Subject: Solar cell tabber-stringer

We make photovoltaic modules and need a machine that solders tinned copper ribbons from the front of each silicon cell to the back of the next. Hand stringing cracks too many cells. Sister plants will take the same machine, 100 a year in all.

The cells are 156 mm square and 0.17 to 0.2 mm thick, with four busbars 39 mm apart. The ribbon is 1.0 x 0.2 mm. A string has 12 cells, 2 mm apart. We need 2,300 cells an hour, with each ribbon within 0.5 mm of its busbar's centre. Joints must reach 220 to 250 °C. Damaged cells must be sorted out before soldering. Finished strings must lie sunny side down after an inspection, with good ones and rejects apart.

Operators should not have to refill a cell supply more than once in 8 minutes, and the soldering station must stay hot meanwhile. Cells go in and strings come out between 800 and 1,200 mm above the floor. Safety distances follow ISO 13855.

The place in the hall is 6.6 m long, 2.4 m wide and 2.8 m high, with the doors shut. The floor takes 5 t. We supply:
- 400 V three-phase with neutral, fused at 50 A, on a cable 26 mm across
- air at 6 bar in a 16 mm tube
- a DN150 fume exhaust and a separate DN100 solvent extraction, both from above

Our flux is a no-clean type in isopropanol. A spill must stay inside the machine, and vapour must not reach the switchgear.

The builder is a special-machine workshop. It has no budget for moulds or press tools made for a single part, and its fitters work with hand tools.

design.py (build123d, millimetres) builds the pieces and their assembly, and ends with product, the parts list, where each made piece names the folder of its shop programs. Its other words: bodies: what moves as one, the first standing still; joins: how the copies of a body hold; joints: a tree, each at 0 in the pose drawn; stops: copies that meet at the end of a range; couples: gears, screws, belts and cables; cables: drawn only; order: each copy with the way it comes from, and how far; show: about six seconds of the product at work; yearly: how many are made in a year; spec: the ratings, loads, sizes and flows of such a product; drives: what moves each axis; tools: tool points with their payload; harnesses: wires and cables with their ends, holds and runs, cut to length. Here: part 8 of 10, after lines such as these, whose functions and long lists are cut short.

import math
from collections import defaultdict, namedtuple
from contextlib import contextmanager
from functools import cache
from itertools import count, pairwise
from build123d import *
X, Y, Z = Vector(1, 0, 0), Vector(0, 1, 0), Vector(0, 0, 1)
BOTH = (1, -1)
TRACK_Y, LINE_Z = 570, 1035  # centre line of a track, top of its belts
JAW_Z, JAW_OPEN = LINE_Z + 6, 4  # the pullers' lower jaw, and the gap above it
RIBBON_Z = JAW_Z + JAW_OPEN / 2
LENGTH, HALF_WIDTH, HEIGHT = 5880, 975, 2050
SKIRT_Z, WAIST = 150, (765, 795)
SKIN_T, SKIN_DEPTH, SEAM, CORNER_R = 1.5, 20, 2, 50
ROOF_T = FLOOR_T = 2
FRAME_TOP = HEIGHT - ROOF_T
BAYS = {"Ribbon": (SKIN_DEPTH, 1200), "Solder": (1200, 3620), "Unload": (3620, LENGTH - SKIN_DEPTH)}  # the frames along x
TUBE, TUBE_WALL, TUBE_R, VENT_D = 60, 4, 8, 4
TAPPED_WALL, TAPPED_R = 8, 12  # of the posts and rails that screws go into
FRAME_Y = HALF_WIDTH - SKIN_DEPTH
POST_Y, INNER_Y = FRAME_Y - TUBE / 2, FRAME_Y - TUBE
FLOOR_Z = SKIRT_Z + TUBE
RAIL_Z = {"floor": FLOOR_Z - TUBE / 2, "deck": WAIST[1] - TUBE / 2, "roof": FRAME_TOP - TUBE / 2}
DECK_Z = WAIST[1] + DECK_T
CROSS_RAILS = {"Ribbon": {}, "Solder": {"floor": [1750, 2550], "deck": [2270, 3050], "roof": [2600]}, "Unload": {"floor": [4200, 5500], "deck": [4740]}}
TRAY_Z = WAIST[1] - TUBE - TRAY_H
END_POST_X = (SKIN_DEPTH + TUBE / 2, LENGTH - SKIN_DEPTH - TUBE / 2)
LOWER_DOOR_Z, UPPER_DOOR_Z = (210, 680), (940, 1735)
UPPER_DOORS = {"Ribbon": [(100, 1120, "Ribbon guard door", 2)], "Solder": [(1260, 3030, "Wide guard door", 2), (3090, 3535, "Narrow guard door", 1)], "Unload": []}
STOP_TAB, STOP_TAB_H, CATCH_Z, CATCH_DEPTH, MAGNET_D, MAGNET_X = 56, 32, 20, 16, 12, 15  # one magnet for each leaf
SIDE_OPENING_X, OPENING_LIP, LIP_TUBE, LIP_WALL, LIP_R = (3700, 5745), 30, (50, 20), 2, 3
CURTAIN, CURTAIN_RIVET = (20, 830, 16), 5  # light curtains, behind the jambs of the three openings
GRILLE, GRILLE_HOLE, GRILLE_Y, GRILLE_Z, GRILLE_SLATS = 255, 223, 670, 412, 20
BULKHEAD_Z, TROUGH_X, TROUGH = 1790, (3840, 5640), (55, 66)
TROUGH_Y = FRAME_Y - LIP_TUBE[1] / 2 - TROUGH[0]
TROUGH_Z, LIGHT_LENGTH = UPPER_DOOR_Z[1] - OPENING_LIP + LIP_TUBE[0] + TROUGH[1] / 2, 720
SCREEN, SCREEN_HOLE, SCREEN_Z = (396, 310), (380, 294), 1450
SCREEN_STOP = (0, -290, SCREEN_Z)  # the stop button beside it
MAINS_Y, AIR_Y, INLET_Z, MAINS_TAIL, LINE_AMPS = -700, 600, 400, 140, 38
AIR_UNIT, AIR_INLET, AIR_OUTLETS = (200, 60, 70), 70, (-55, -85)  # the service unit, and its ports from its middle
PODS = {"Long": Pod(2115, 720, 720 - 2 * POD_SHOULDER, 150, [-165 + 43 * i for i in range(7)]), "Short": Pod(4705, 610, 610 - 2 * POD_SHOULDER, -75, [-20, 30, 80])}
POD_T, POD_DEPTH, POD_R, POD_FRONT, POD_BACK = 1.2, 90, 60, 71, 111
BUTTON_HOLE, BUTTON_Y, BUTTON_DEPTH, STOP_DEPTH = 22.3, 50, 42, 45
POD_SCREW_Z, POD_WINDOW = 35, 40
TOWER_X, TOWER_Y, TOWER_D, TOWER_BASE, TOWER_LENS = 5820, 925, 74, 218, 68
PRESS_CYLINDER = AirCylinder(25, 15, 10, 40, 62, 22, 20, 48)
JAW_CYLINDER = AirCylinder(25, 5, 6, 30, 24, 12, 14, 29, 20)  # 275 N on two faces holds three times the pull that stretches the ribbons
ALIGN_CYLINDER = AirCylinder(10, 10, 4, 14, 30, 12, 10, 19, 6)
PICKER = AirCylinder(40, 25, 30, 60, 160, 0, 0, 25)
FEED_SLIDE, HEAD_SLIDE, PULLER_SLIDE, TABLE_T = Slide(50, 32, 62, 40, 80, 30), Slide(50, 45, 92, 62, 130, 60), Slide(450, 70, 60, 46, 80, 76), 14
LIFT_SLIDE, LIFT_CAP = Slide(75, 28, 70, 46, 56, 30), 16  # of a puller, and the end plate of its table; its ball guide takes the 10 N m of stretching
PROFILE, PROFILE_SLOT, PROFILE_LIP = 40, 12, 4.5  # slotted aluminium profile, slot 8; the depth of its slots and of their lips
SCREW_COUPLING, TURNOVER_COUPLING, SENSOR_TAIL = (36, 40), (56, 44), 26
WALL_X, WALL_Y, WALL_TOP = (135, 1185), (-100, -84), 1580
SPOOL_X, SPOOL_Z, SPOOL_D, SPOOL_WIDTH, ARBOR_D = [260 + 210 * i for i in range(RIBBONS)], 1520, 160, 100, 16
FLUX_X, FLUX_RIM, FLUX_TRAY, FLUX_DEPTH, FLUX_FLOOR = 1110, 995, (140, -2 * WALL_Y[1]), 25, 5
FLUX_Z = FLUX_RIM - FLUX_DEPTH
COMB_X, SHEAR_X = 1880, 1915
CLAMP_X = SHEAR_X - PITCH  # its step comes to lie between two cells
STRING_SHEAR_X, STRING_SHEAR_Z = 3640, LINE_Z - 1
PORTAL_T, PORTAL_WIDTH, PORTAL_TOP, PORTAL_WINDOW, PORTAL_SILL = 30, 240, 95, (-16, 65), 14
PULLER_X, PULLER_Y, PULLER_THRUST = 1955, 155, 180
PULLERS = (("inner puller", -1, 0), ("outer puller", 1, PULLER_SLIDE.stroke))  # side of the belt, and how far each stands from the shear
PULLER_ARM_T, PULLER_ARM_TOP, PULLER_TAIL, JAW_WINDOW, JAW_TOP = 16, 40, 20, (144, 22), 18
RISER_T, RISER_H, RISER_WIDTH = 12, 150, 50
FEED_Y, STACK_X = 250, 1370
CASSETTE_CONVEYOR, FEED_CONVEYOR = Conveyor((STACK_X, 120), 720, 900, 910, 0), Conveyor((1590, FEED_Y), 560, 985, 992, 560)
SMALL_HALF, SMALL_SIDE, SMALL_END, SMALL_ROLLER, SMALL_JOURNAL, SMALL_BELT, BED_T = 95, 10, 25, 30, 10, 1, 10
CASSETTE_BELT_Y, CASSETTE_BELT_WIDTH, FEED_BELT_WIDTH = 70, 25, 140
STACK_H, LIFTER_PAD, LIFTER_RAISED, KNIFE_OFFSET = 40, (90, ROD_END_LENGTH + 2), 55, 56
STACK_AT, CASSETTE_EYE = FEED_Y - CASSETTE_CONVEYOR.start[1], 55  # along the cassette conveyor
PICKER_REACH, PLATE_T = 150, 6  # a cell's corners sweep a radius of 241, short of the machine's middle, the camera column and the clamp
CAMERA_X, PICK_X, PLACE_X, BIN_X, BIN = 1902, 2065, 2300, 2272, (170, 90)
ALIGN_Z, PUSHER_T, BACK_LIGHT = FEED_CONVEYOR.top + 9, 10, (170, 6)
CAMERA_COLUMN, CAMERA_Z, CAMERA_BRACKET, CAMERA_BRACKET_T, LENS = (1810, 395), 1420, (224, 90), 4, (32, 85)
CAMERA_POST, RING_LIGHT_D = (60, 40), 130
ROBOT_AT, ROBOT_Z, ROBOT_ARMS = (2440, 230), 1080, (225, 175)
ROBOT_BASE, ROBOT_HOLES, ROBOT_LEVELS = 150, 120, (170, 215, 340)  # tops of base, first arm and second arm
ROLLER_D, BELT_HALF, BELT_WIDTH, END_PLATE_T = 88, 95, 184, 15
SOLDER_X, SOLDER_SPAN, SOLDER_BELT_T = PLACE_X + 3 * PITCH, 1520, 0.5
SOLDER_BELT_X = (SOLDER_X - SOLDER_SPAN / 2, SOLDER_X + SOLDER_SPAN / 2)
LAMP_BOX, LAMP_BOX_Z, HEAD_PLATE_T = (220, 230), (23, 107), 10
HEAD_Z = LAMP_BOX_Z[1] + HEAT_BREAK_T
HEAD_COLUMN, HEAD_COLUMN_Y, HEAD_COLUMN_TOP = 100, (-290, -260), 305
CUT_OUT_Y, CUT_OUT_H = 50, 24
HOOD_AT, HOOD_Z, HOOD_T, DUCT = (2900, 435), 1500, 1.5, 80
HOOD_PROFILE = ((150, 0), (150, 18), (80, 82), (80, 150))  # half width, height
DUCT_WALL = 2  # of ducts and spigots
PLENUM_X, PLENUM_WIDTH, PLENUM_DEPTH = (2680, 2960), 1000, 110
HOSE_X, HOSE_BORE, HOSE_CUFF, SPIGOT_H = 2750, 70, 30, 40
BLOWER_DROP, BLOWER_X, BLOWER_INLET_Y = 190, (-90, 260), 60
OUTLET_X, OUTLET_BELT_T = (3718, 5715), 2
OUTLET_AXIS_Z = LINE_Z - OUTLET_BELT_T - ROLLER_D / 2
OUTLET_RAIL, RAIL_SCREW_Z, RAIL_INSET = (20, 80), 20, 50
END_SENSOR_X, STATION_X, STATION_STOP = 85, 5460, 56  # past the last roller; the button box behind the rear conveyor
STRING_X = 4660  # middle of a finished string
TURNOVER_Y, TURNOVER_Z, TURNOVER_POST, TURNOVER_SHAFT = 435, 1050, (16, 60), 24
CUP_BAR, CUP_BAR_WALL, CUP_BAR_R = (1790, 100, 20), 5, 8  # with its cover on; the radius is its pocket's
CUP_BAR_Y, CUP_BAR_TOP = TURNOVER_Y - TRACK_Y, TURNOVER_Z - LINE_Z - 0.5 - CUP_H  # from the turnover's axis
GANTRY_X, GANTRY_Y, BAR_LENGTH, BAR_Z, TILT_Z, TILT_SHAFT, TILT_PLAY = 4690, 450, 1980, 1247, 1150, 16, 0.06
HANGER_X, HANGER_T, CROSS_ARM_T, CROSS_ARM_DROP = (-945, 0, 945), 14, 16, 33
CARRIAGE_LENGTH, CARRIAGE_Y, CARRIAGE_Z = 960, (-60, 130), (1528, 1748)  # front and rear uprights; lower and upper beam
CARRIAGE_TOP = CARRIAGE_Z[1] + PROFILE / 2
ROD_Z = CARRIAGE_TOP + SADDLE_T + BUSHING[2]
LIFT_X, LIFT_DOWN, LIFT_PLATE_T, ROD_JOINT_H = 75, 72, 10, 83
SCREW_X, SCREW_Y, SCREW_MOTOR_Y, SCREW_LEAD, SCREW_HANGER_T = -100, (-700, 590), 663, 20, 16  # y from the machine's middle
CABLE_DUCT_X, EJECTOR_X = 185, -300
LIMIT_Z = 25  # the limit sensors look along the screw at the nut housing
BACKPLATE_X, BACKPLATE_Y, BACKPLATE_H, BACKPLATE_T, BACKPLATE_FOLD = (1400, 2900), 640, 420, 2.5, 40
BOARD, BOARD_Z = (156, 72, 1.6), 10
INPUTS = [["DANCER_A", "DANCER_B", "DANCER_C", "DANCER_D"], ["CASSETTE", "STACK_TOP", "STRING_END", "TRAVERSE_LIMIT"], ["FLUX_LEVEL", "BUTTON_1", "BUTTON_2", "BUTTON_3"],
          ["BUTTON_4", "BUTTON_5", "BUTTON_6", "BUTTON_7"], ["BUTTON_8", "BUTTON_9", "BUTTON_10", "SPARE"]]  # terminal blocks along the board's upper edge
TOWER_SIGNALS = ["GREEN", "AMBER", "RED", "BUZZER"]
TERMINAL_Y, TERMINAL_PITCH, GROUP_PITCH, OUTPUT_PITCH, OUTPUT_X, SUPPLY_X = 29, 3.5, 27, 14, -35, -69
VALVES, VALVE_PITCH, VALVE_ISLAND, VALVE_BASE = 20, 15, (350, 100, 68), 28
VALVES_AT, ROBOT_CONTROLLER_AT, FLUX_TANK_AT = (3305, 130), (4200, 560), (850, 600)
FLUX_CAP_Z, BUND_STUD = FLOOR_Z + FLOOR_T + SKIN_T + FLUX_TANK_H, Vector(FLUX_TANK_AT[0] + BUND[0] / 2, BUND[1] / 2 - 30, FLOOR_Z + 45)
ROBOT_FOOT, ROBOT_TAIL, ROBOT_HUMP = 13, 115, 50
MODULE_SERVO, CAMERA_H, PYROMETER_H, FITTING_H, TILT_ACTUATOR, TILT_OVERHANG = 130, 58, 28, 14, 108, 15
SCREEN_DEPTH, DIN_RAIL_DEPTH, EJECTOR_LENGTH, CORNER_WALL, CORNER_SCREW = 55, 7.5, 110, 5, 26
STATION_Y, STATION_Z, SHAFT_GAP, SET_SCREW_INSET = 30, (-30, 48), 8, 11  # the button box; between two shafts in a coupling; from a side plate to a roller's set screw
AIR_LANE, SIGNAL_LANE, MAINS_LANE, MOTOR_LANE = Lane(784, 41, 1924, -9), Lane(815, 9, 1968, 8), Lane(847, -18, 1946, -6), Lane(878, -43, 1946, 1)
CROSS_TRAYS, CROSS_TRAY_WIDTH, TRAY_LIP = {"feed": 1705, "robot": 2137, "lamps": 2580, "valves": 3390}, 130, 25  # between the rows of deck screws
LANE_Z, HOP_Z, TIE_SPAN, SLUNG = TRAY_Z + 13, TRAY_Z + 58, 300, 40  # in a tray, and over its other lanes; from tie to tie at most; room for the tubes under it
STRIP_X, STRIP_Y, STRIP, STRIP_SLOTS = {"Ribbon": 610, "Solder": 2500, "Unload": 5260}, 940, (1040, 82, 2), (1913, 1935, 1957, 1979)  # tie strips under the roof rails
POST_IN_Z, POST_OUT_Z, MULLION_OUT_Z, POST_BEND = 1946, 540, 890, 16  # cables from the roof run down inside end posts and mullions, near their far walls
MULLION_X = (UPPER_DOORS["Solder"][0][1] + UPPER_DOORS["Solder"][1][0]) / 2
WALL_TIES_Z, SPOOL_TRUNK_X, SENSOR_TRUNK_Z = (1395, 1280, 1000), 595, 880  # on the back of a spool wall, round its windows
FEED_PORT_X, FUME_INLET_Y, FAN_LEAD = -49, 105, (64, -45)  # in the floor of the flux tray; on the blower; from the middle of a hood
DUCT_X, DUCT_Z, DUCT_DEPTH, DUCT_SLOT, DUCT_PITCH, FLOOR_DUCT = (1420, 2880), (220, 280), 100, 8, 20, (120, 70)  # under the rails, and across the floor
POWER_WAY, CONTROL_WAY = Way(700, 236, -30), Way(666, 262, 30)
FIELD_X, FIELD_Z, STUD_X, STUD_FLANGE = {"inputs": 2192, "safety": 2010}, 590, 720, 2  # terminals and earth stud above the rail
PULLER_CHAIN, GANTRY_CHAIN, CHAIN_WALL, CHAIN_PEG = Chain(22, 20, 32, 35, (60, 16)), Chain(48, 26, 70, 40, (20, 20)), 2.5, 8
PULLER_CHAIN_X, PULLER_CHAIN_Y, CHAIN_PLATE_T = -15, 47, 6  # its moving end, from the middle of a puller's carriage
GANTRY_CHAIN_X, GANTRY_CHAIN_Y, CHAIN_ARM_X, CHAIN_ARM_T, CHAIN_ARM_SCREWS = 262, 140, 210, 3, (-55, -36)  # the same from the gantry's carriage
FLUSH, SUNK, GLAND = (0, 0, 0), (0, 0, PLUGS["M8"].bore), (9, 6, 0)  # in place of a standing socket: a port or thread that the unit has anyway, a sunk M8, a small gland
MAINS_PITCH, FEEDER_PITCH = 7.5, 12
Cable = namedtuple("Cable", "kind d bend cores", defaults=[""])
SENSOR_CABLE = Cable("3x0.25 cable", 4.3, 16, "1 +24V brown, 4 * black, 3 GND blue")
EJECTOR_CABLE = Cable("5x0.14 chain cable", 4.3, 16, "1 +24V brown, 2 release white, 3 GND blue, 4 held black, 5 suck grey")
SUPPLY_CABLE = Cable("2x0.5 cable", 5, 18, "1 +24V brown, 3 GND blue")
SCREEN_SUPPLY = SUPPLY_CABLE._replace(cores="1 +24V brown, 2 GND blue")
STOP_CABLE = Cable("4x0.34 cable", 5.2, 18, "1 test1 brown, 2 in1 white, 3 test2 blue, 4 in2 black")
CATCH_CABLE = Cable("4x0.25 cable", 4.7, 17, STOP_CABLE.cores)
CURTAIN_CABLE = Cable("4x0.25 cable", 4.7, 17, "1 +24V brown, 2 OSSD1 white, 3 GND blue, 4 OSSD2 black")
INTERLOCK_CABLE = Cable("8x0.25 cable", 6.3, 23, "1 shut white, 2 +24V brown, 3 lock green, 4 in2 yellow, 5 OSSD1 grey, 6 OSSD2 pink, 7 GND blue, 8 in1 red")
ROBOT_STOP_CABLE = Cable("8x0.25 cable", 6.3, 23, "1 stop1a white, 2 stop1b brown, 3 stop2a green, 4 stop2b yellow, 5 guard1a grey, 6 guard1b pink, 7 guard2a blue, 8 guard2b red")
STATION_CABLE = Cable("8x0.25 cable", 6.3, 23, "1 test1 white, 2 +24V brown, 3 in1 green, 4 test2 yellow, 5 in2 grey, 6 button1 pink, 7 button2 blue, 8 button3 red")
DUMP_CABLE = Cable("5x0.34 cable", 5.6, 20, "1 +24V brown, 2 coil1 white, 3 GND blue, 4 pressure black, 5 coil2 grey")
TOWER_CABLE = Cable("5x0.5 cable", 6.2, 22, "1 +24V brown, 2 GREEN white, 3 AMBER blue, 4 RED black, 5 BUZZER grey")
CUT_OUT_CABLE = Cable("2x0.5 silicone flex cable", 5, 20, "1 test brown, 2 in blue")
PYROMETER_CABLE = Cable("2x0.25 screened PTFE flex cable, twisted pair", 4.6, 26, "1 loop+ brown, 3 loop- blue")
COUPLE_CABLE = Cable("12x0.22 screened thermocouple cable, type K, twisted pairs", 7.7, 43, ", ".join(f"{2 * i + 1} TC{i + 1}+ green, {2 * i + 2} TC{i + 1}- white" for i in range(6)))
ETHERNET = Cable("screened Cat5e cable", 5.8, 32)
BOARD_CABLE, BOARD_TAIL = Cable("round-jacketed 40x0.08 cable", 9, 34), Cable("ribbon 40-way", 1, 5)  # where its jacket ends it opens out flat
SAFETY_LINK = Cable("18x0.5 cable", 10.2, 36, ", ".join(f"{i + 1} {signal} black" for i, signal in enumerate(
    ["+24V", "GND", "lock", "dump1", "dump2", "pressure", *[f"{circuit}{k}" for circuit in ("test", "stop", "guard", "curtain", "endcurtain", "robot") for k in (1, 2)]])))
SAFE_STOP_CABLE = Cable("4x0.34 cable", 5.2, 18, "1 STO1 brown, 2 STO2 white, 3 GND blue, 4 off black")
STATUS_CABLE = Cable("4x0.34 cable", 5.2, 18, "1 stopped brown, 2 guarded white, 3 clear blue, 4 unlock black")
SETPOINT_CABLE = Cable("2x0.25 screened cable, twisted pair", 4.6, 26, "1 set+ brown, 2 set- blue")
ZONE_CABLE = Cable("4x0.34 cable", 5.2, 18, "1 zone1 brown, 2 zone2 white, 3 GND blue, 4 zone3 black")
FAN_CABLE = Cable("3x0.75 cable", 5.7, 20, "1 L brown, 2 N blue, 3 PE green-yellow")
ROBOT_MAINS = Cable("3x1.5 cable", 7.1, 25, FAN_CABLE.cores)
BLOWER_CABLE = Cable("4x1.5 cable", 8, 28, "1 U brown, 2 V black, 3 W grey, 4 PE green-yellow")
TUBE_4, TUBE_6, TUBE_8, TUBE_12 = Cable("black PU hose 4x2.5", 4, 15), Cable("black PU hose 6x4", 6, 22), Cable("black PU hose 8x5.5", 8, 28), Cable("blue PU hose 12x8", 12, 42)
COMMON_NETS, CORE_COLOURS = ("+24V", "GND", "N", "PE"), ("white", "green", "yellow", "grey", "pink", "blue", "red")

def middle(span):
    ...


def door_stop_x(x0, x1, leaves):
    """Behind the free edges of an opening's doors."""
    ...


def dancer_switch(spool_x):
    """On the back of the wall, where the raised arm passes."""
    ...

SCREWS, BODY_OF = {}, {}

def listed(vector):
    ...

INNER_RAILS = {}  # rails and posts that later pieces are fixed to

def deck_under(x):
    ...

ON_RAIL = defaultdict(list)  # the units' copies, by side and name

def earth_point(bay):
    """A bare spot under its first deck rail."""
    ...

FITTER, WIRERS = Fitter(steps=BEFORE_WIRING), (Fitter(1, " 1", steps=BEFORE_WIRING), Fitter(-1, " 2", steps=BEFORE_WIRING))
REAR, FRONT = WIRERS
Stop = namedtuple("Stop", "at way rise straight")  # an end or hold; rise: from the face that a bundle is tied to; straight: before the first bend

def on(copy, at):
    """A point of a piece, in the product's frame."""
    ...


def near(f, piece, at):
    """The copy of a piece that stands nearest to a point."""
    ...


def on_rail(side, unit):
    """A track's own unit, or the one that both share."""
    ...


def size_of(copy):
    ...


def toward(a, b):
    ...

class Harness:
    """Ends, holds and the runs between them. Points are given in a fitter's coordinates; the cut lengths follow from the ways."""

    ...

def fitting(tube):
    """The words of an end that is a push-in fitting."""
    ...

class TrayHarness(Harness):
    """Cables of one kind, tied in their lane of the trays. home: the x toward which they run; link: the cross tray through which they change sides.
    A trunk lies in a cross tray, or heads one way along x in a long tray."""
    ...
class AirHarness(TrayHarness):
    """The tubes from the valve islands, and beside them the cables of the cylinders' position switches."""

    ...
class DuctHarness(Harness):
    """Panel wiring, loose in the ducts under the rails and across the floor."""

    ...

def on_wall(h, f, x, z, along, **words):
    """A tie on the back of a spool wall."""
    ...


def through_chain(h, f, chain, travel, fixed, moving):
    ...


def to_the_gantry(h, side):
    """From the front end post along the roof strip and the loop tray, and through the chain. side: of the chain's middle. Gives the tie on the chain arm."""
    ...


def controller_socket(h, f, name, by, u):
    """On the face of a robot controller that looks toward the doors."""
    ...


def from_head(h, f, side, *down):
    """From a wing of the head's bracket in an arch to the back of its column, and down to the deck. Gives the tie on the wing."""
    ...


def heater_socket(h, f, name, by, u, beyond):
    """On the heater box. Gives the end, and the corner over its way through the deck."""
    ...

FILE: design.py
def wire_panel_control():
    """24 V, the safety relay's outputs, the bus, and the cables to the interface boards."""
    h = DuctHarness("Panel control", CONTROL_WAY)
    supply, plc, computer, relay = (on_rail(1, unit) for unit in ("Power supply", "Controller", "Computer", "Safety relay"))
    loads = [(h.terminal(name + " 24 V", copy), "+24V", amps) for name, copy, amps in (("controller", plc, 1.5), ("computer", computer, 2.5), ("safety relay", relay, 3))]
    for f in WIRERS:
        loads.append((h.terminal("servo drive 24 V" + f.track, on_rail(f.side, "Servo drive")), "+24V", 1.5))
        loads.append((h.join(h.board_end(f, "J1", SUPPLY_X + 2.5, 1 - TERMINAL_Y)), "+24V>SUPPLY", 3.5))
    fused, common = (h.terminal(name, supply, pitch=5) for name in ("fused 24 V", "0 V"))
    for i, (end, net, amps) in enumerate(loads):
        h.wire(net, (fused, i + 1), (end, 1), 1.5, "dark blue", amps)
        h.wire("GND", (common, i + 1), (end, 2), 1.5, "white", amps)
    coils = h.terminal("contactor outputs", relay)
    for i, copy in enumerate(ON_RAIL[-1, "Contactor"]):
        end = h.join(h.unit_end(f"coil {i + 1}", copy, "ferrule", (0, -size_of(copy)[1] / 2, 14), -Y, X, pitch=MAINS_PITCH))
        for pin, net in enumerate(("A1", "A2", "mirror 21", "mirror 22"), 1):
            h.wire(f"K{i + 1} {net}", (coils, 4 * i + pin), (end, pin), 0.75, "dark blue", 0.3)
    h.link(ETHERNET, "vision link", computer, plc, by="RJ45")
    h.link(STATUS_CABLE, "safety status", relay, plc)
    for f in WIRERS:
        stepper, servo, lamps, heaters = (on_rail(f.side, unit) for unit in ("Stepper drive", "Servo drive", "Lamp controller", "Heater relay"))
        for name, copy in (("stepper", stepper), ("servo", servo), ("lamp", lamps)):
            h.link(SAFE_STOP_CABLE, f"{name} stop{f.track}", copy, relay)
        h.link(ETHERNET, "stepper bus" + f.track, stepper, plc, by="RJ45")
        h.link(ETHERNET, "servo bus" + f.track, servo, stepper, by="RJ45")
        h.link(SETPOINT_CABLE, "lamp power" + f.track, lamps, plc)
        h.link(ZONE_CABLE, "plate zones" + f.track, heaters, plc)
        board, header, (_, height, depth) = near(f, "Interface board", (0, BACKPLATE_Y, 0)), "J15" + f.track, size_of(plc)
        h.ends[header], h.stops[header] = {"board": board, "ref": "J15", "exit": listed(-Z)}, Stop(on(board, (0, -4, BOARD[2] + 13)), -Z, None, 2)
        port, jackets = h.unit_end("board" + f.track, plc, "IDC 40", (40 * f.side, -height / 5, depth), Z, X, exit=listed(-Z)), []
        h.stops[port] = Stop(h.stops[port].at - Vector(0, 2, 3), -Z, None, 2)
        for end in (header, port):
            at = h.stops[end].at - 40 * Z
            jackets.append(h.end(FITTER, "jacket at " + end, None, "strip", at, Z, X))
            h.single(FITTER, BOARD_TAIL, end, jackets[-1])
            h.join(jackets[-1], (at.X, POWER_WAY.y, DUCT_Z[1] + 10))
        h.cable(BOARD_CABLE, *jackets)
    link = h.top_end("rear safety terminals", on_rail(1, "safety"), 40, -1)
    gap = Vector(on(plc, Z).X + size_of(plc)[0] / 2 + 19, CONTROL_WAY.y, DUCT_Z[1] + 210)
    h.ends[link]["pitch"] = TERMINAL_PITCH
    h.cable(SAFETY_LINK, h.join(link, gap + 30 * Z, gap - 100 * Z), h.terminal("rear safety circuits", relay), "rear", 0.5)
    h = Harness("Front safety link")
    h.single(FRONT, SAFETY_LINK, h.top_end("terminals", on_rail(-1, "safety"), 25, -1, TERMINAL_PITCH), h.top_end("relay", relay, 0, 1, TERMINAL_PITCH, 16), tag="front", amps=0.5)


def wire_inputs(f):
    """Short wires, fitted on the bench, from the field terminals down to the board's input blocks."""
    for g, group in enumerate(INPUTS):
        h, u = Harness(f"Inputs {g + 1} of track{f.track}", on_rail(f.side, "inputs")), GROUP_PITCH * (g - len(INPUTS) // 2)
        block, terminals = h.board_end(f, f"J{g + 2}", u, TERMINAL_Y), h.top_end("terminals", on_rail(f.side, "inputs"), -u * f.side, -1, TERMINAL_PITCH)
        h.run(f, terminals, block, slack=1)
        for pin, net in enumerate(["GND", *reversed(group), "+24V"], 1):
            if net != "SPARE":
                h.wire(net, (terminals, 7 - pin), (block, pin), 0.5, "white" if net == "GND" else "dark blue")


def wire_mains():
    """Earths, and the small loads that hang on the terminal row."""
    h, f = TrayHarness("Mains", MAINS_LANE, on(on_rail(-1, "Terminal row"), Z).X, "lamps"), FRONT

    def earth(f, name, piece, at, out, axis, mm2, *way):
        lug = h.end(f, name, piece, "ring M6", at, out, axis)
        h.run(f, lug, *way)
        bar = h.terminal(f, lug, "Terminal row")
        h.drop(lug, bar, ROBOT_MAINS)
        h.wire("PE", (lug, 1), (bar, 1), mm2, "green-yellow", 0)

    for bay in BAYS:
        at = earth_point(bay)
        way = toward(at.X, h.home)
        earth(f, f"{bay.lower()} frame earth", INNER_RAILS[bay, "earth"], at, Y, -Z, 16, (at.X, at.Y + 120, at.Z - 8), (at.X + 20 * way, h.lane.y - 8, at.Z - 15),
              (at.X + 90 * way, h.lane.y, LANE_Z), h.tray_tie(f, at.X + 125 * way, way))
    at = BUND_STUD + STUD_FLANGE * X
    earth(f, "bund earth", "Earth stud", at, Z, X, 4, (at.X + 6, at.Y, TRAY_Z - 150), *h.from_below(f, at.X - 60, 1))
    at = Vector(middle(BACKPLATE_X) + STUD_X, BACKPLATE_Y + STUD_FLANGE, FIELD_Z)
    earth(REAR, "backplate earth", "Earth stud", at, Z, Y, 16, at + 45 * Z, (at.X, h.lane.y - 10, at.Z + 40), *h.from_below(REAR, at.X, -1))
    for f in WIRERS:
        inlet = controller_socket(h, f, "robot supply", "C13", -40)
        h.rise(inlet, ROBOT_MAINS)
        h.connect(f, ROBOT_MAINS, inlet, "Terminal row", 4.8, pitch=MAINS_PITCH)
        fan = h.unit_end("filter fan" + f.track, near(f, "Filter fan", (LENGTH, GRILLE_Y, GRILLE_Z)), "pluggable 5.08 3", (0, GRILLE_HOLE / 2 - 12, -35), -Z, X)
        h.run(f, fan, h.at(f, fan) - 140 * X, *h.from_below(f, LENGTH - 260, -1), slack=50)
        h.connect(f, FAN_CABLE, fan, "Terminal row", 0.2, pitch=MAINS_PITCH)
        ties, foot = h.strip_ties(f, "Solder", HOOD_AT[0], HOOD_AT[0]), h.down(f, MULLION_X - 90, h.lane.y, way=-1)
        at = Vector(HOOD_AT[0] - 90, STRIP_Y - 14, h.lane.z)
        socket = h.end(f, "hood fan", None, "M12 power 3", at, X, mates=f"Hood fan{f.track}.plug{f.track}")
        h.run(f, socket, *ties, *h.down_the_mullion(f, -1, foot))
        h.connect(f, FAN_CABLE, socket, "Terminal row", 0.15, pitch=MAINS_PITCH)
        wire_hood_fan(f, at, socket)
    at, (window, tie) = Vector(HOSE_X + BLOWER_X[1], 0, WAIST[1] - BLOWER_DROP), h.from_below(FRONT, 110, 1, "valves")
    blower = h.end(FITTER, "blower", "Blower", "M12 power 4", at, X)
    h.run(FRONT, blower, (window.X - 150, 0, at.Z), (window.X, window.Y, at.Z), window, tie)
    h.connect(FRONT, BLOWER_CABLE, blower, "Terminal row", 1.8, pitch=MAINS_PITCH)


def wire_hood_fan(f, socket, tag):
    """Its lead is tied up the duct on the bench, and plugged in at the roof strip once the roof is on."""
    h, (x, y) = TrayHarness("Hood fan" + f.track, MAINS_LANE, 0), HOOD_AT
    at, plenum = Vector(x + FAN_LEAD[0], y + FAN_LEAD[1] * f.side, HOOD_Z + HOOD_PROFILE[-1][1]), FRAME_TOP - PLENUM_DEPTH
    f.hole(near(f, "Fume hood", at), at, Z, GLAND[0] + 1, HOOD_T)
    lead, plug = h.end(f, "fan", "Hood fan", "lead", at, Z, socket=GLAND), h.end(f, "plug", None, "M12 power 3", socket, -X, mates="Mains." + tag, fitted_in_place=True)
    mounts = [h.mount(f, "Hood duct", (x + DUCT / 2, y + 20 * f.side, z), X, Z, DUCT_WALL, near(f, "Hood fan", at)) for z in (at.Z + 110, plenum - 65)]
    h.after = "Exhaust hose-1"
    h.single(f, FAN_CABLE, lead, *mounts, (x + DUCT / 2 + 8, y + 20 * f.side, plenum - 20), (x + DUCT / 2 + 8, y + 110, plenum - 20), (socket.X - 190, STRIP_Y - 60, socket.Z),
             *h.strip_ties(f, "Solder", socket.X - 110, socket.X - 110), plug, tag=tag, amps=0.15)


def sensor(h, f, signal, piece, at, out, *way, **more):
    """A three-wire sensor. The end sensors come with a lead; on the others their own thread takes the plug."""
    end = h.end(f, signal.lower().replace("_", " "), piece, "lead" if piece == "End sensor" else "M8 3", at, out, **{"socket": FLUSH} | more)
    h.run(f, end, *way)
    h.connect(f, SENSOR_CABLE, end, "inputs", tag=signal)


def wire_ribbon_signals(h, f):
    wall, z = TRACK_Y + WALL_Y[0], SENSOR_TRUNK_Z
    grommet, ties = h.down(f, FLUX_X - 20, wall - 40), []
    for x, signal in zip(SPOOL_X, INPUTS[0]):
        at = dancer_switch(x) + Vector(0, TRACK_Y - SENSOR_TAIL, 0)
        ties.append(on_wall(h, f, at.X + 90, z, X, after=near(f, "Proximity switch", at)))
        sensor(h, f, signal, "Proximity switch", at, -Y, at - 50 * Y, (at.X + 25, at.Y - 45, z + 5), (at.X + 50, wall - 10, z), ties[-1])
    h.run(f, *ties, (FLUX_X - 20, wall - 35, z + 8), grommet)
    at = Vector(STACK_X - SMALL_HALF - SMALL_SIDE - SENSOR_TAIL, FEED_Y + KNIFE_OFFSET, FEED_CONVEYOR.top)
    sensor(h, f, "STACK_TOP", "End sensor", at, -X, at - 60 * X, (FLUX_X - 20, wall - 40, z + 50), grommet)
    at = Vector(FLUX_X - 15, TRACK_Y, FLUX_Z - 1.5)
    heater = h.end(f, "flux heater", "Flux heater", "M8 3", at, -Z)
    h.run(f, heater, h.down(f, at.X, at.Y))
    h.to_board(f, heater, "FLUX_HEATER", 1.7)
    cap, (window, tie) = Vector(*FLUX_TANK_AT, FLUX_CAP_Z), h.from_below(f, FLUX_TANK_AT[0] - 20, 1)
    pump = h.end(f, "flux pump", "Flux tank", "M8 3", cap - 26 * X, Z)
    h.run(f, pump, cap + Vector(-26, 0, 70), window - 90 * Z, window, tie)
    h.to_board(f, pump, "FLUX_PUMP", 0.5)
    sensor(h, f, "FLUX_LEVEL", "Flux tank", cap - 12 * X, Z, cap + Vector(-12, 0, 70), window - 90 * Z, window, tie, socket=None)
    if f.side < 0:
        x, back = WALL_X[0] + 40, Vector(SCREEN_DEPTH, SCREEN_HOLE[0] / 2 - 40, SCREEN_Z - 60)
        down = [on_wall(h, f, x, SCREEN_Z - drop, Z) for drop in (190, 420)]
        h.run(f, *down, (x, wall - 8, z), ties[0])
        for name, piece, by, at, cable, unit, amps in (("screen data", "Touch screen", "RJ45", back - 40 * Y, ETHERNET, "Computer", 0.1),
                                                       ("screen supply", "Touch screen", "pluggable 5.08 2", back, SCREEN_SUPPLY, "Power supply", 1.3),
                                                       ("screen stop", "Stop button", "screw", f.point(SCREEN_STOP) + STOP_DEPTH * X, STOP_CABLE, "safety", 0.1)):
            end = h.end(f, name, piece, by, at, X, Z)
            h.run(f, end, (x - 50, at.Y, at.Z), (x, wall - 20, SCREEN_Z - 90), down[0])
            h.connect(f, cable, end, unit, amps, "RJ45" if cable is ETHERNET else "ferrule")


def wire_cell_signals(h, f):
    at = Vector(STACK_X, CASSETTE_CONVEYOR.start[1] + CASSETTE_EYE, CASSETTE_CONVEYOR.top - SMALL_BELT - BED_T - SENSOR_TAIL)
    sensor(h, f, "CASSETTE", "End sensor", at, -Z, h.down(f, at.X, at.Y, "feed"))
    at = Vector(CAMERA_X, FEED_Y + FEED_BELT_WIDTH / 2 + 9, FEED_CONVEYOR.top - SMALL_BELT - BACK_LIGHT[1] - 0.2)
    f.hole(near(f, "Feed bed", at), at, -Z, 12, BED_T)
    light = h.end(f, "back light", "Back light", "M8 3", at, -Z, after=near(f, "Back light", at))
    h.run(f, light, h.down(f, at.X, at.Y, "feed"))
    h.to_board(f, light, "BACK_LIGHT", 0.5)
    x, y, top = CAMERA_COLUMN[0] - CAMERA_POST[0] / 2, CAMERA_COLUMN[1], Vector(CAMERA_X, FEED_Y, CAMERA_Z + CAMERA_H)
    mounts = [h.mount(f, "Camera column", (x, y, CAMERA_Z - drop), -X, Z, after=near(f, "Ring light", top)) for drop in (35, 170, 390)]
    h.run(f, *mounts, h.down(f, x - 25, y, "feed"))
    for name, by, u, cable, unit, amps in (("camera data", "RJ45", 12, ETHERNET, "Computer", 0.1), ("camera supply", "M8 3", -14, SUPPLY_CABLE, "Power supply", 0.2)):
        end = h.end(f, name, "Camera", by, top + u * X, Z, Y)
        h.run(f, end, top + Vector(u, 0, 62), (x - 10, y, top.Z + 50), mounts[0])
        h.connect(f, cable, end, unit, amps, "RJ45" if cable is ETHERNET else "ferrule")
    at = Vector(CAMERA_X - RING_LIGHT_D / 2, FEED_Y, CAMERA_Z - LENS[1] - 8)
    light = h.end(f, "ring light", "Ring light", "M8 3", at, -X)
    h.run(f, light, (x - 10, at.Y, at.Z), (x - 10, y, at.Z - 20), mounts[1])
    h.to_board(f, light, "RING_LIGHT", 0.4)
    for name, by, u, cable, unit, source in (("robot safety", "M12 8", 40, ROBOT_STOP_CABLE, "safety", "ferrule"), ("robot data", "RJ45", 110, ETHERNET, "Controller", "RJ45")):
        end = controller_socket(h, f, name, by, u)
        h.rise(end, cable)
        h.connect(f, cable, end, unit, by=source)


def wire_solder_signals(h, f):
    top, tie = LINE_Z + HEAD_Z + HEAD_PLATE_T, from_head(h, f, -1, "lamps")
    wing = h.at(f, tie) + 6 * X
    for name, piece, by, y, height, cable, unit in (("pyrometer", "Pyrometer", "M8 3", TRACK_Y, PYROMETER_H, PYROMETER_CABLE, "Controller"),
                                                    ("lamp cut-out", "Lamp cut-out", "spade 4.8", TRACK_Y - CUT_OUT_Y, CUT_OUT_H, CUT_OUT_CABLE, "safety")):
        end = h.end(f, name, piece, by, (SOLDER_X, y, top + height), Z, X, **({"socket": FLUSH} if "M8" in by else {"pitch": 8}))
        h.run(f, end, (SOLDER_X, y, top + 92), (wing.X + 25, y - 20, top + 80), (wing.X + 6, wing.Y + 62, top + 32), (wing.X, wing.Y, top + 32), tie)
        h.connect(f, cable, end, unit)
    end, turn = heater_socket(h, f, "thermocouples", "M17 12", 30, 58)
    h.run(f, end, turn, h.down(f, turn.X, turn.Y))
    h.connect(f, COUPLE_CABLE, end, "Controller")
    x, y = VALVES_AT[0] - VALVE_ISLAND[0] / 2 + 12, VALVES_AT[1]
    grommet = h.down(f, x - 25, y + 130, "valves")
    for name, v, cable, unit, amps, by in (("island bus", -28, ETHERNET, "Controller", 0.1, "RJ45"), ("island supply", 28, SUPPLY_CABLE, "Power supply", 1.5, "ferrule")):
        end = h.end(f, name, "Valve island", "M12 4", (x, y + v, DECK_Z + VALVE_BASE), Z)
        h.run(f, end, (x, y + v, DECK_Z + 115), (x - 25, y + 130, DECK_Z + 115), grommet)
        h.connect(f, cable, end, unit, amps, by)

def wire_unload_signals(h, f):
    x, z = END_POST_X[1], h.lane.z
    at = Vector(OUTLET_X[1] + END_SENSOR_X, TRACK_Y, OUTLET_AXIS_Z + OUTLET_RAIL[1] / 2 - SENSOR_TAIL)
    sensor(h, f, "STRING_END", "End sensor", at, -Z, h.down(f, at.X - 30, TRACK_Y))
    at = Vector(GANTRY_X + SCREW_X, abs(SCREW_Y[f.side > 0]) + SCREW_HANGER_T / 2 + SENSOR_TAIL, ROD_Z + LIMIT_Z)
    ties = h.strip_ties(f, "Unload", at.X + 170, x - 170)
    h.run(f, *ties, *h.down_the_post(f, x))
    rail = h.mount(f, INNER_RAILS["Unload", "screw"], (at.X + TUBE / 2, at.Y + 90, RAIL_Z["roof"] - 10), X, Y, TAPPED_WALL)
    sensor(h, f, "TRAVERSE_LIMIT", "End sensor", at, Y, at + 16 * Y, at + Vector(45, 10, 90), (at.X + 40, at.Y + 20, RAIL_Z["roof"] - 10), rail,
           (at.X + 45, INNER_Y - 40, RAIL_Z["roof"] - 30), (at.X + 90, POST_Y, z), ties[0])
    tower = h.end(f, "tower", "Tower base", "M12 5", (TOWER_X, TOWER_Y, HEIGHT - 12), -Z, socket=FLUSH)
    h.run(f, tower, *h.out_of_post(f, x), slack=50)
    blocks = [h.output(f, signal) for signal in TOWER_SIGNALS]
    under = h.at(f, blocks[0]) - 22 * Z
    way = X * toward(h.at(f, blocks[-1]).X, under.X)
    strip = h.end(f, "tower cores", None, "strip", under + way * 5 + 45 * Y, Y)
    for pin, (block, signal, colour) in enumerate(zip(blocks, TOWER_SIGNALS, ("white", "blue", "black", "grey")), 2):
        h.run(f, block, h.at(f, block) - 22 * Z, strip)
        h.wire(signal, (strip, pin), (block, 2), 0.5, colour)
    h.wire("+24V", (strip, 1), (blocks[0], 1), 0.5, "brown", 0.4)
    h.drop(tower, strip, TOWER_CABLE)
    h.cable(TOWER_CABLE, tower, strip)
    if f.side > 0:
        at = Vector(STATION_X, TRACK_Y + BELT_HALF + STATION_Y, OUTLET_AXIS_Z + STATION_Z[0])
        box = h.end(f, "button box", "Button box", "M12 8", at, -Z)
        h.run(f, box, h.down(f, at.X, at.Y))
        h.connect(f, STATION_CABLE, box, "safety")
        at = Vector(middle(TROUGH_X) + LIGHT_LENGTH / 2 - 40, TROUGH_Y, TROUGH_Z)
        f.hole("Light trough-1", at, Y, 16, SKIN_T)
        light, lying = h.end(f, "work light", "Work light", "M8 3", at, Y), Vector(at.X + 300, TROUGH_Y + 28, TROUGH_Z - TROUGH[1] / 2 + SKIN_T)
        tie, turn = h.tie(f, "Light trough", lying, Z, X, SKIN_T), TROUGH_X[1] + 45
        h.run(f, light, at + 56 * Y, (at.X + 90, lying.Y + 10, lying.Z + 8), tie, slack=25)
        h.run(f, tie, (turn, lying.Y, lying.Z + 4), (turn, POST_Y, z - 90), (x - 230, POST_Y, z - 50), (x - 230, STRIP_Y - 6, z), ties[-1])
        h.connect(f, SUPPLY_CABLE, light, "Power supply", 0.5)


def wire_pod(h, f, kind, signals):
    """Both its cables come through the skin with length to spare, so that the pod is wired before it is screwed on."""
    pod, y, z = PODS[kind], HALF_WIDTH + BUTTON_Y, WAIST[1] + POD_SCREW_Z
    grommet, way_in = h.down(f, pod.x + (235 if kind == "Long" else -120), INNER_Y - 30), Vector(pod.x, HALF_WIDTH - 25, z)
    parting, level = h.branch(f, way_in, Y), WAIST[1] + 10
    h.run(f, grommet, h.at(f, grommet) + 70 * Z, way_in + Vector(0, -85, 25), parting, slack=10)
    x = pod.x - f.side * pod.stop
    stop = h.end(f, kind.lower() + " pod stop", "Stop button", "screw", (x, y, WAIST[1] + POD_FRONT - STOP_DEPTH), -Z, X)
    h.run(f, parting, (pod.x, y - 28, z - 4), (x + 40 * toward(x, pod.x), y - 12, level - 3), (x, y, level - 7), stop)
    h.connect(f, STOP_CABLE, stop, "safety")
    strip = h.end(f, kind.lower() + " pod cores", None, "strip", (pod.x, HALF_WIDTH + 10, z), Y)
    h.run(f, parting, strip)
    buttons = [h.end(f, signal.lower().replace("_", " "), "Push button", "screw", (pod.x - f.side * u, y, WAIST[1] + POD_FRONT - BUTTON_DEPTH), -Z, X, pitch=8) for signal, u in zip(signals, pod.buttons)]
    for way in BOTH:
        teeth = [[end, (h.at(f, end).X, y, level), (h.at(f, end).X + 12 * way, y - 20, level)] for end in buttons if toward(h.at(f, end).X, pod.x) == way]
        for end, corner, _ in (tooth for tooth in teeth if abs(tooth[1][0] - pod.x) < 55):
            h.run(f, end, corner, (pod.x, y - 24, z - 10), strip)
        if teeth := [tooth for tooth in teeth if abs(tooth[1][0] - pod.x) >= 55]:
            h.comb(f, teeth, way * X, 16, (pod.x, y - 22, z - 10), strip)
    for a, b in pairwise([strip, *buttons]):
        h.wire("+24V", (a, 1), (b, 1), 0.34, "brown")
    cores = ["1 +24V brown"]
    for pin, (end, signal, colour) in enumerate(zip(buttons, signals, CORE_COLOURS), 2):
        h.wire(signal, (strip, pin), (end, 2), 0.34, colour)
        cores.append(f"{pin} {signal} {colour}")
    h.connect(f, Cable(f"{len(cores)}x0.34 cable", 3.6 + 0.4 * len(cores), 22, ", ".join(cores)), strip, "inputs", tag="")


def wire_guards(h, f):
    foot, top = h.down(f, MULLION_X - 90, h.lane.y), UPPER_DOOR_Z[1] + SKIN_T + 10
    for bay, row in UPPER_DOORS.items():
        for x0, x1, name, leaves in row:
            at = Vector(door_stop_x(x0, x1, leaves), FRAME_Y - CATCH_DEPTH / 2, top)
            end, rise = h.end(f, name.lower(), "Door interlock", "M12 8", at, Z), Vector(at.X, STRIP_Y - 10, h.lane.z)
            if bay == "Ribbon":
                h.run(f, end, rise - 100 * Z, rise, *h.strip_ties(f, bay, at.X - 100, END_POST_X[0] + 170), *h.down_the_post(f, END_POST_X[0]))
            elif at.X < MULLION_X:
                h.run(f, end, rise - 100 * Z, rise, *h.strip_ties(f, bay, at.X + 70, MULLION_X - 170), *h.down_the_mullion(f, -1, foot))
            else:
                h.run(f, end, (at.X, POST_Y, POST_IN_Z - 90), (at.X, POST_Y, POST_IN_Z), *h.down_the_mullion(f, 1, foot)[1:])
            h.connect(f, INTERLOCK_CABLE, end, "safety", 0.4)
    grommets = [h.down(f, x, h.lane.y) for x in (SIDE_OPENING_X[0] + 20, SIDE_OPENING_X[1] + 20)]
    for i, copy in enumerate(copy for copy in BODY_OF if copy.startswith("Light curtain") and on(copy, Z).Y * f.side > 0):
        at = f.point(on(copy, Z * CURTAIN[2] / 2)) - Z * CURTAIN[1] / 2
        end, grommet = h.end(f, f"light curtain {i + 1}", copy, "M8 4", at, -Z), grommets[i > 0]
        h.run(f, end, (at.X, at.Y, DECK_Z + 45), h.at(f, grommet) + 54 * Z, grommet)
        h.connect(f, CURTAIN_CABLE, end, "safety", 0.2)
    signals = [signal for group in INPUTS for signal in group if signal.startswith("BUTTON")]
    wire_pod(h, f, "Long", signals[:len(PODS["Long"].buttons)])
    wire_pod(h, f, "Short", signals[len(PODS["Long"].buttons):])
    if f.side > 0:
        at, (window, tie) = Vector(SKIN_T + AIR_UNIT[2], AIR_Y, INLET_Z), h.from_below(f, 0, 1)
        valve = h.end(f, "dump valve", "Air service unit", "M12 5", at, X)
        h.run(f, valve, (window.X + 20, at.Y, at.Z), window + Vector(10, -10, -120), window, tie)
        h.connect(f, DUMP_CABLE, valve, "safety", 0.3)


def wire_catches(signals, f):
    """The switches of the cabinet doors are looped in series along the floor, from the ribbon bay on; the last has a bridging plug."""
    catches, y, floor = [copy for copy in BODY_OF if copy.startswith("Door catch")], INNER_Y - 25, FLOOR_Z + FLOOR_T

    def socket(h, copy, way):
        u = (STOP_TAB / 2 - 2) * toward(0, (on(copy, X) - on(copy, Z)).dot(f.way(way)))
        return h.unit_end(copy.lower().replace("-", " "), copy, "M8 4", (u, 0, -CATCH_DEPTH / 2), X * toward(0, u), socket=SUNK)

    def on_floor(h, x, y=y, along=X):
        return h.tie(f, deck_under(x).replace("deck", "floor"), (x, y, floor), Z, along, FLOOR_T)

    def leave(h, end, way):
        return h.at(f, end) + way * 25 * X, (h.at(f, end).X + way * 90, y, floor + 4)

    row = [copy for copy in catches[:-1] if on(copy, Z).Y * f.side > 0]
    end, (window, tie) = socket(signals, row[0], -X), signals.from_below(f, 0, 1)
    signals.run(f, end, *leave(signals, end, -1), on_floor(signals, window.X + 120), (window.X, y - 10, floor + 6), window, tie)
    signals.connect(f, CATCH_CABLE, end, "safety")
    for a, b in pairwise(row + catches[-1:] * (f.side > 0)):
        h = Harness(f"Loop to {b.lower().replace('-', ' ')}")
        start, end = socket(h, a, X), socket(h, b, X * -1 if b in row else Y)
        first, last = h.at(f, start).X + 160, h.at(f, end).X - 160
        if b not in row:
            x = last + 70
            way = [on_floor(h, first + 110), (x, y, floor + 4), *[on_floor(h, x, v, Y) for v in (y - 150, y - 550, y - 900)], (x, h.at(f, end).Y + 110, floor + 4), h.at(f, end) + 40 * Y]
        else:
            parts = math.ceil((last - first) / 450)
            places = [first + (last - first) * i / parts for i in range(parts + 1)]
            rails = [*CROSS_RAILS["Solder"]["floor"], *CROSS_RAILS["Unload"]["floor"], *BAYS["Solder"]]
            way = [on_floor(h, x) for x in places if min(abs(x - rail) for rail in rails) > 90]
            if a == row[0]:
                way.insert(1, h.grommet(f, BAYS["Ribbon"][1] - TUBE - 2 - FLOOR_T, y, floor + 23, -X, "Ribbon floor-1"))
            way += leave(h, end, -1)[::-1]
        h.single(f, CATCH_CABLE, start, *leave(h, start, 1), *way, end, tag="catches" + f.track)


def wire_signals():
    """Sensors, buttons, lights, safety devices and data."""
    h = TrayHarness("Signals", SIGNAL_LANE, middle(tuple(FIELD_X.values())), "robot")
    for f in WIRERS:
        for wire in (wire_ribbon_signals, wire_cell_signals, wire_solder_signals, wire_unload_signals, wire_guards, wire_catches):
            wire(h, f)


def press_ends(h, f, name, x):
    c = PRESS_CYLINDER
    return h.actuator(f, name, near(f, "Press cylinder", (x, TRACK_Y, 0)), X, [(c.body / 2, -8, z) for z in (-10, 10 - c.length)], (c.body / 2, 8, -c.length / 2))


def pipe_presses(h, f):
    """Tubes and cable come over the top of each portal, and are tied round its leg."""
    edge = TRACK_Y + PORTAL_WIDTH / 2
    slide = h.actuator(f, "ribbon feed", near(f, "Feed slide", (CLAMP_X, TRACK_Y, 0)), -X, [(-FEED_SLIDE.end, v, 13) for v in (-18, 18)], (-FEED_SLIDE.end, 0, 13))
    x = CLAMP_X - FEED_SLIDE.end - 115
    h.gather(f, slide, 50, (x + 35, TRACK_Y, DECK_Z + 40), (x, TRACK_Y, DECK_Z + 40), h.down(f, x, TRACK_Y))
    tie, foot = h.tie(f, "Clamp portal", (CLAMP_X, edge, RIBBON_Z + 45), Y, Z), h.down(f, CLAMP_X + FEED_SLIDE.stroke / 2, edge + 50)
    h.gather(f, press_ends(h, f, "stretch clamp", CLAMP_X), 55, (CLAMP_X, edge + 6, RIBBON_Z + PORTAL_TOP + 25), tie)
    h.run(f, tie, foot, slack=8, bend=120)
    x, y = SHEAR_X - PORTAL_T / 2, edge - 9
    ties = [h.tie(f, "Ribbon portal", (x, y, z), -X, Z) for z in (RIBBON_Z + 45, DECK_Z + 120)]
    h.gather(f, press_ends(h, f, "ribbon shear", SHEAR_X), 55, (x - 8, y, RIBBON_Z + PORTAL_TOP + 25), ties[0])
    h.run(f, *ties, h.down(f, x - 40, y))
    y = TRACK_Y - PORTAL_WIDTH / 2
    ties = [h.tie(f, "String portal", (STRING_SHEAR_X, y, z), -Y, Z) for z in (STRING_SHEAR_Z + 45, DECK_Z + 130)]
    h.gather(f, press_ends(h, f, "string shear", STRING_SHEAR_X), 55, (STRING_SHEAR_X, y - 6, STRING_SHEAR_Z + PORTAL_TOP + 25), ties[0])
    x = SOLDER_BELT_X[1]
    h.run(f, *ties, (STRING_SHEAR_X, y - 8, DECK_Z + 55), (x, y - 30, DECK_Z + 55), h.grommet(f, x, y - 30), (x, y - 30, HOP_Z), (CROSS_TRAYS["valves"] + h.lane.across, y - 30, HOP_Z - 15), h.first)


def pipe_puller(h, f, name, side, out):
    """A chain takes three tubes and two cables to the carriage; those of the jaw go on to the arm in a loop."""
    x, y, lane, c = PULLER_X + out, TRACK_Y + side * PULLER_Y, TRACK_Y + side * (PULLER_Y + PULLER_CHAIN_Y), PULLER_CHAIN
    anchor, level = PULLER_X + PULLER_CHAIN_X + PULLER_SLIDE.stroke / 2 + c.ties[0], DECK_Z + 2 * c.radius
    top, cylinder = JAW_Z + PULLER_ARM_TOP, near(f, "Jaw cylinder", (x, TRACK_Y, 0))
    fixed = h.mount(f, deck_under(x), (anchor, lane, DECK_Z), Z, X, after="@" + name + f.track)
    moving = h.mount(f, "Chain plate", (x + PULLER_CHAIN_X + c.ties[1], lane, level), Z, X, CHAIN_PLATE_T, cylinder)
    through_chain(h, f, c, PULLER_SLIDE.stroke, fixed, moving)
    h.run(f, fixed, (anchor + 70, lane, DECK_Z + 12), (anchor + 110, lane, DECK_Z + 28), (anchor + 145, lane, DECK_Z + 28), h.down(f, anchor + 145, lane))
    back, height = x + LIFT_SLIDE.height / 2 + RISER_T, LIFT_SLIDE.stroke + 12
    riser = h.mount(f, "Puller riser", (back, y, level + 70), X, Z, after=cylinder)
    h.run(f, moving, (back + 12, lane, level + 10), (back + 9, y, level + 35), riser)
    h.gather(f, h.actuator(f, name + " lift", near(f, "Lift slide", (x, y, JAW_Z)), -Z, [(height, v, 0) for v in (-22, 22)], (height, 0, 0)), 58, riser)
    arm, jaw = h.tie(f, "Puller arm", (x, y - side * (LIFT_SLIDE.width / 2 + 7), top), Z, Y), JAW_CYLINDER.body / 2
    for end in h.actuator(f, name + " jaw", cylinder, X, [(jaw, -6, -13)], (jaw, 6, -13)):
        h.run(f, end, arm)
    h.run(f, arm, (x + 4, y + side * 20, top + 8), (x + 130, lane - side * 12, top + 20), (x + 130, lane - side * 6, level + 10), moving, bend=60)


def pipe_cell_feed(h, f):
    x, r = STACK_X + PICKER_REACH, PICKER.body / 2
    picker, grommet = near(f, "Picker actuator", (x, FEED_Y, 0)), h.down(f, x, FEED_Y + r + 58, "feed")
    for name, z, v in (("picker swing", -55, -14), ("picker lift", -75, 14)):
        h.gather(f, h.actuator(f, name, picker, X, [(r, u, z) for u in (-14, 14)], (r, v, -100)), 50, grommet)
    for s, name in zip(BOTH, ("picking end", "dropping end")):
        h.gather(f, h.actuator(f, name, picker, X, [(r, 14 * s, -35)], vacuum=True), 50, grommet)
    at = Vector(STACK_X + SMALL_HALF + SMALL_SIDE, FEED_Y + KNIFE_OFFSET, CASSETTE_CONVEYOR.side + 30)
    knife = h.end(f, "air knife", "Air knife", "fitting", at, X, after=near(f, "Air knife", at), **fitting(TUBE_4))
    h.run(f, knife, at + 28 * X, h.at(f, grommet) + 70 * Z, grommet)
    h.valve(f, [knife])
    c, y = ALIGN_CYLINDER, FEED_Y - SMALL_HALF - SMALL_SIDE - ALIGN_CYLINDER.length - 28
    cylinder, grommet = near(f, "Align cylinder", (CAMERA_X, y, 0)), h.down(f, CAMERA_X, y, "feed")
    h.gather(f, h.actuator(f, "aligner", cylinder, -Z, [(0, 0, -c.length)]), 20, grommet)
    switch = h.unit_end("aligner switch" + f.track, cylinder, "M8 4", (c.body / 2, 0, 6 - c.length), X)
    h.run(f, switch, grommet)
    h.switch(f, switch)
    (x, y), pedestal = ROBOT_AT, ROBOT_AT[0] + ROBOT_BASE / 2
    at = Vector(x + ROBOT_TAIL, y, ROBOT_Z + 35)
    gripper = h.end(f, "gripper", "Robot base", "fitting", at, X, **fitting(TUBE_4))
    h.run(f, gripper, at + 26 * X, at + Vector(22, 0, -60), h.mount(f, "Pedestal", (pedestal, y, DECK_Z + 170), X, Z), h.down(f, pedestal + 30, y, "lamps"))
    h.valve(f, [gripper], vacuum=True)


def pipe_head_and_turnover(h, f):
    y, end = TRACK_Y + HEAD_COLUMN_Y[1], -HEAD_SLIDE.end
    mount = h.mount(f, "Head column", (SOLDER_X, y, LINE_Z - 10), Y, Z, after=near(f, "Lamp cut-out", (SOLDER_X, y, 0)))
    h.gather(f, h.actuator(f, "lamp head", near(f, "Head slide", (SOLDER_X, y, 0)), -X, [(end, v, 24) for v in (-25, 25)], (end, 0, 24)), 50, mount)
    h.run(f, mount, h.down(f, SOLDER_X, y + 27, "lamps"))
    at, shaft = Vector(STRING_X, TURNOVER_Y + CUP_BAR_Y, TURNOVER_Z + CUP_BAR_TOP - CUP_BAR[2] - FITTING_H), Vector(STRING_X + 60, TURNOVER_Y, TURNOVER_Z - TURNOVER_SHAFT / 2)
    tie, tubes = h.tie(f, "Turnover shaft", shaft, -Z, X), []
    for s, name in zip(BOTH, "AB"):
        tubes.append(h.end(f, "turnover cups " + name, "Hose fitting", "fitting", at + 2.5 * s * X, -Z))
        h.run(f, tubes[-1], at + Vector(2.5 * s, 0, -18), (at.X + 8, shaft.Y - 25, at.Z - 5), shaft - Vector(35, 0, 6), tie)
    h.valve(f, tubes, vacuum=True)
    x, y = shaft.X + 100, TURNOVER_Y - 50
    h.run(f, tie, (x + 10, shaft.Y - 10, shaft.Z - 10), (x + 10, y - 25, shaft.Z - 110), h.down(f, x, y), bend=60, slack=22)


def pipe_gantry(h):
    """The ejector's supply and cable and both tubes of the tilt come down the carriage's duct; the tilt's tubes and the vacuum go on to the bar in one wrapped loop."""
    f, beam = FITTER, Vector(GANTRY_X, GANTRY_Y + CARRIAGE_Y[0], CARRIAGE_Z[0])
    duct, moving = beam + Vector(CABLE_DUCT_X, PROFILE, 0), to_the_gantry(h, 1)
    web = h.tie(f, "Chain arm", (GANTRY_X + CHAIN_ARM_X, duct.Y, CARRIAGE_TOP + 110), -X, Z, CHAIN_ARM_T)
    parting, over = h.branch(f, duct + Vector(4, 0, 110), Z), h.at(f, moving) + Vector(0, -70, 6)
    h.run(f, moving, over, (GANTRY_X + CHAIN_ARM_X - 8, duct.Y + 8, over.Z - 12), web, (duct.X, duct.Y, CARRIAGE_TOP + 30), parting)
    window = duct + Vector(-PROFILE / 2, 0, 65)
    f.hole("Cable duct-1", window, X, 28, 2)
    rear = h.tie(f, "Carriage lower beam", beam + Vector(-70, PROFILE / 2, 0), Y, X)
    h.run(f, parting, window + 24 * X, window - Vector(25, 6, 0), beam + Vector(LIFT_X, 22, 44), beam + Vector(-25, 30, 40), rear)
    ejector = beam + Vector(EJECTOR_X + EJECTOR_LENGTH / 2, 0, -PROFILE / 2)
    supply, vacuum = (h.end(f, name, "Ejector", "fitting", ejector + Vector(0, v, -z), X, **fitting(tube)) for name, tube, v, z in (("ejector supply", TUBE_6, -8, 7), ("ejector vacuum", TUBE_8, 6, 18)))
    valve = h.end(f, "ejector", "Ejector", "M8 5", ejector + Vector(0, 7, -6), X)
    for end in (supply, vacuum, valve):
        h.run(f, end, (ejector.X + 60, h.at(f, end).Y, h.at(f, end).Z - 2), ejector + Vector(105, 36, -6), rear)
    h.feed(FRONT, TUBE_6, supply, VALVES_AT[0] + VALVE_ISLAND[0] / 2 - 12, VALVES_AT[1] + 28, DECK_Z + VALVE_BASE)
    h.switch(FRONT, valve, EJECTOR_CABLE)
    mouth = h.tie(f, "Cable duct", duct + Vector(PROFILE / 2 - 2, 0, -10), -X, Z, 2)
    h.run(f, parting, mouth)
    y = GANTRY_Y + PROFILE / 2
    left, right = ([h.tie(f, "Suction bar", (STRING_X + x, y, BAR_Z), Y, X) for x in row] for row in ((200, -100, -400, -660, -880), (420, 720, 890)))
    h.run(f, mouth, (duct.X + 12, duct.Y + 8, BAR_Z + 190), (duct.X + 110, y + 45, BAR_Z + 90), (duct.X + 90, y + 25, BAR_Z - 15), left[0], bend=60, slack=25, cover="spiral")
    port = Vector(STRING_X + HANGER_X[0] - HANGER_T / 2 - TILT_OVERHANG - FITTING_H / 2, GANTRY_Y, TILT_Z)
    out = (Y + Z).normalized()
    swivel = h.end(f, "tilt shaft", "Swivel fitting", "fitting", port + 9 * out, out, **fitting(TUBE_8))
    h.run(f, *left)
    h.run(f, left[-1], (port.X + 10, y + 20, BAR_Z), (port.X, y + 85, BAR_Z - 20), (port.X, y + 60, TILT_Z + 35), swivel, bend=40, slack=15)
    h.cable(TUBE_8, swivel, vacuum)
    turn = STRING_X + 140
    h.run(f, left[0], (turn, y + 10, BAR_Z), (turn, y + 10, BAR_Z - 36), (turn + 140, y + 8, BAR_Z - 30), *right)
    tail, out, tubes = Vector(STRING_X + HANGER_X[-1] + HANGER_T / 2 + TILT_ACTUATOR, GANTRY_Y, TILT_Z), X, []
    for s, name in zip(BOTH, "AB"):
        tubes.append(h.end(f, "tilt " + name, "Tilt actuator", "fitting", tail + Vector(0, 7 * s, 14), out, **fitting(TUBE_4)))
        h.run(f, right[-1], (tail.X + 32, y, BAR_Z), tail + Vector(32, 7 * s, 14), tubes[-1], bend=30)
    h.valve(FRONT, tubes)


def pipe_air():
    rear, front = map(AirHarness, WIRERS)
    for h, f in zip((rear, front), WIRERS):
        pipe_presses(h, f)
        for puller in PULLERS:
            pipe_puller(h, f, *puller)
        pipe_cell_feed(h, f)
        pipe_head_and_turnover(h, f)
    pipe_gantry(front)
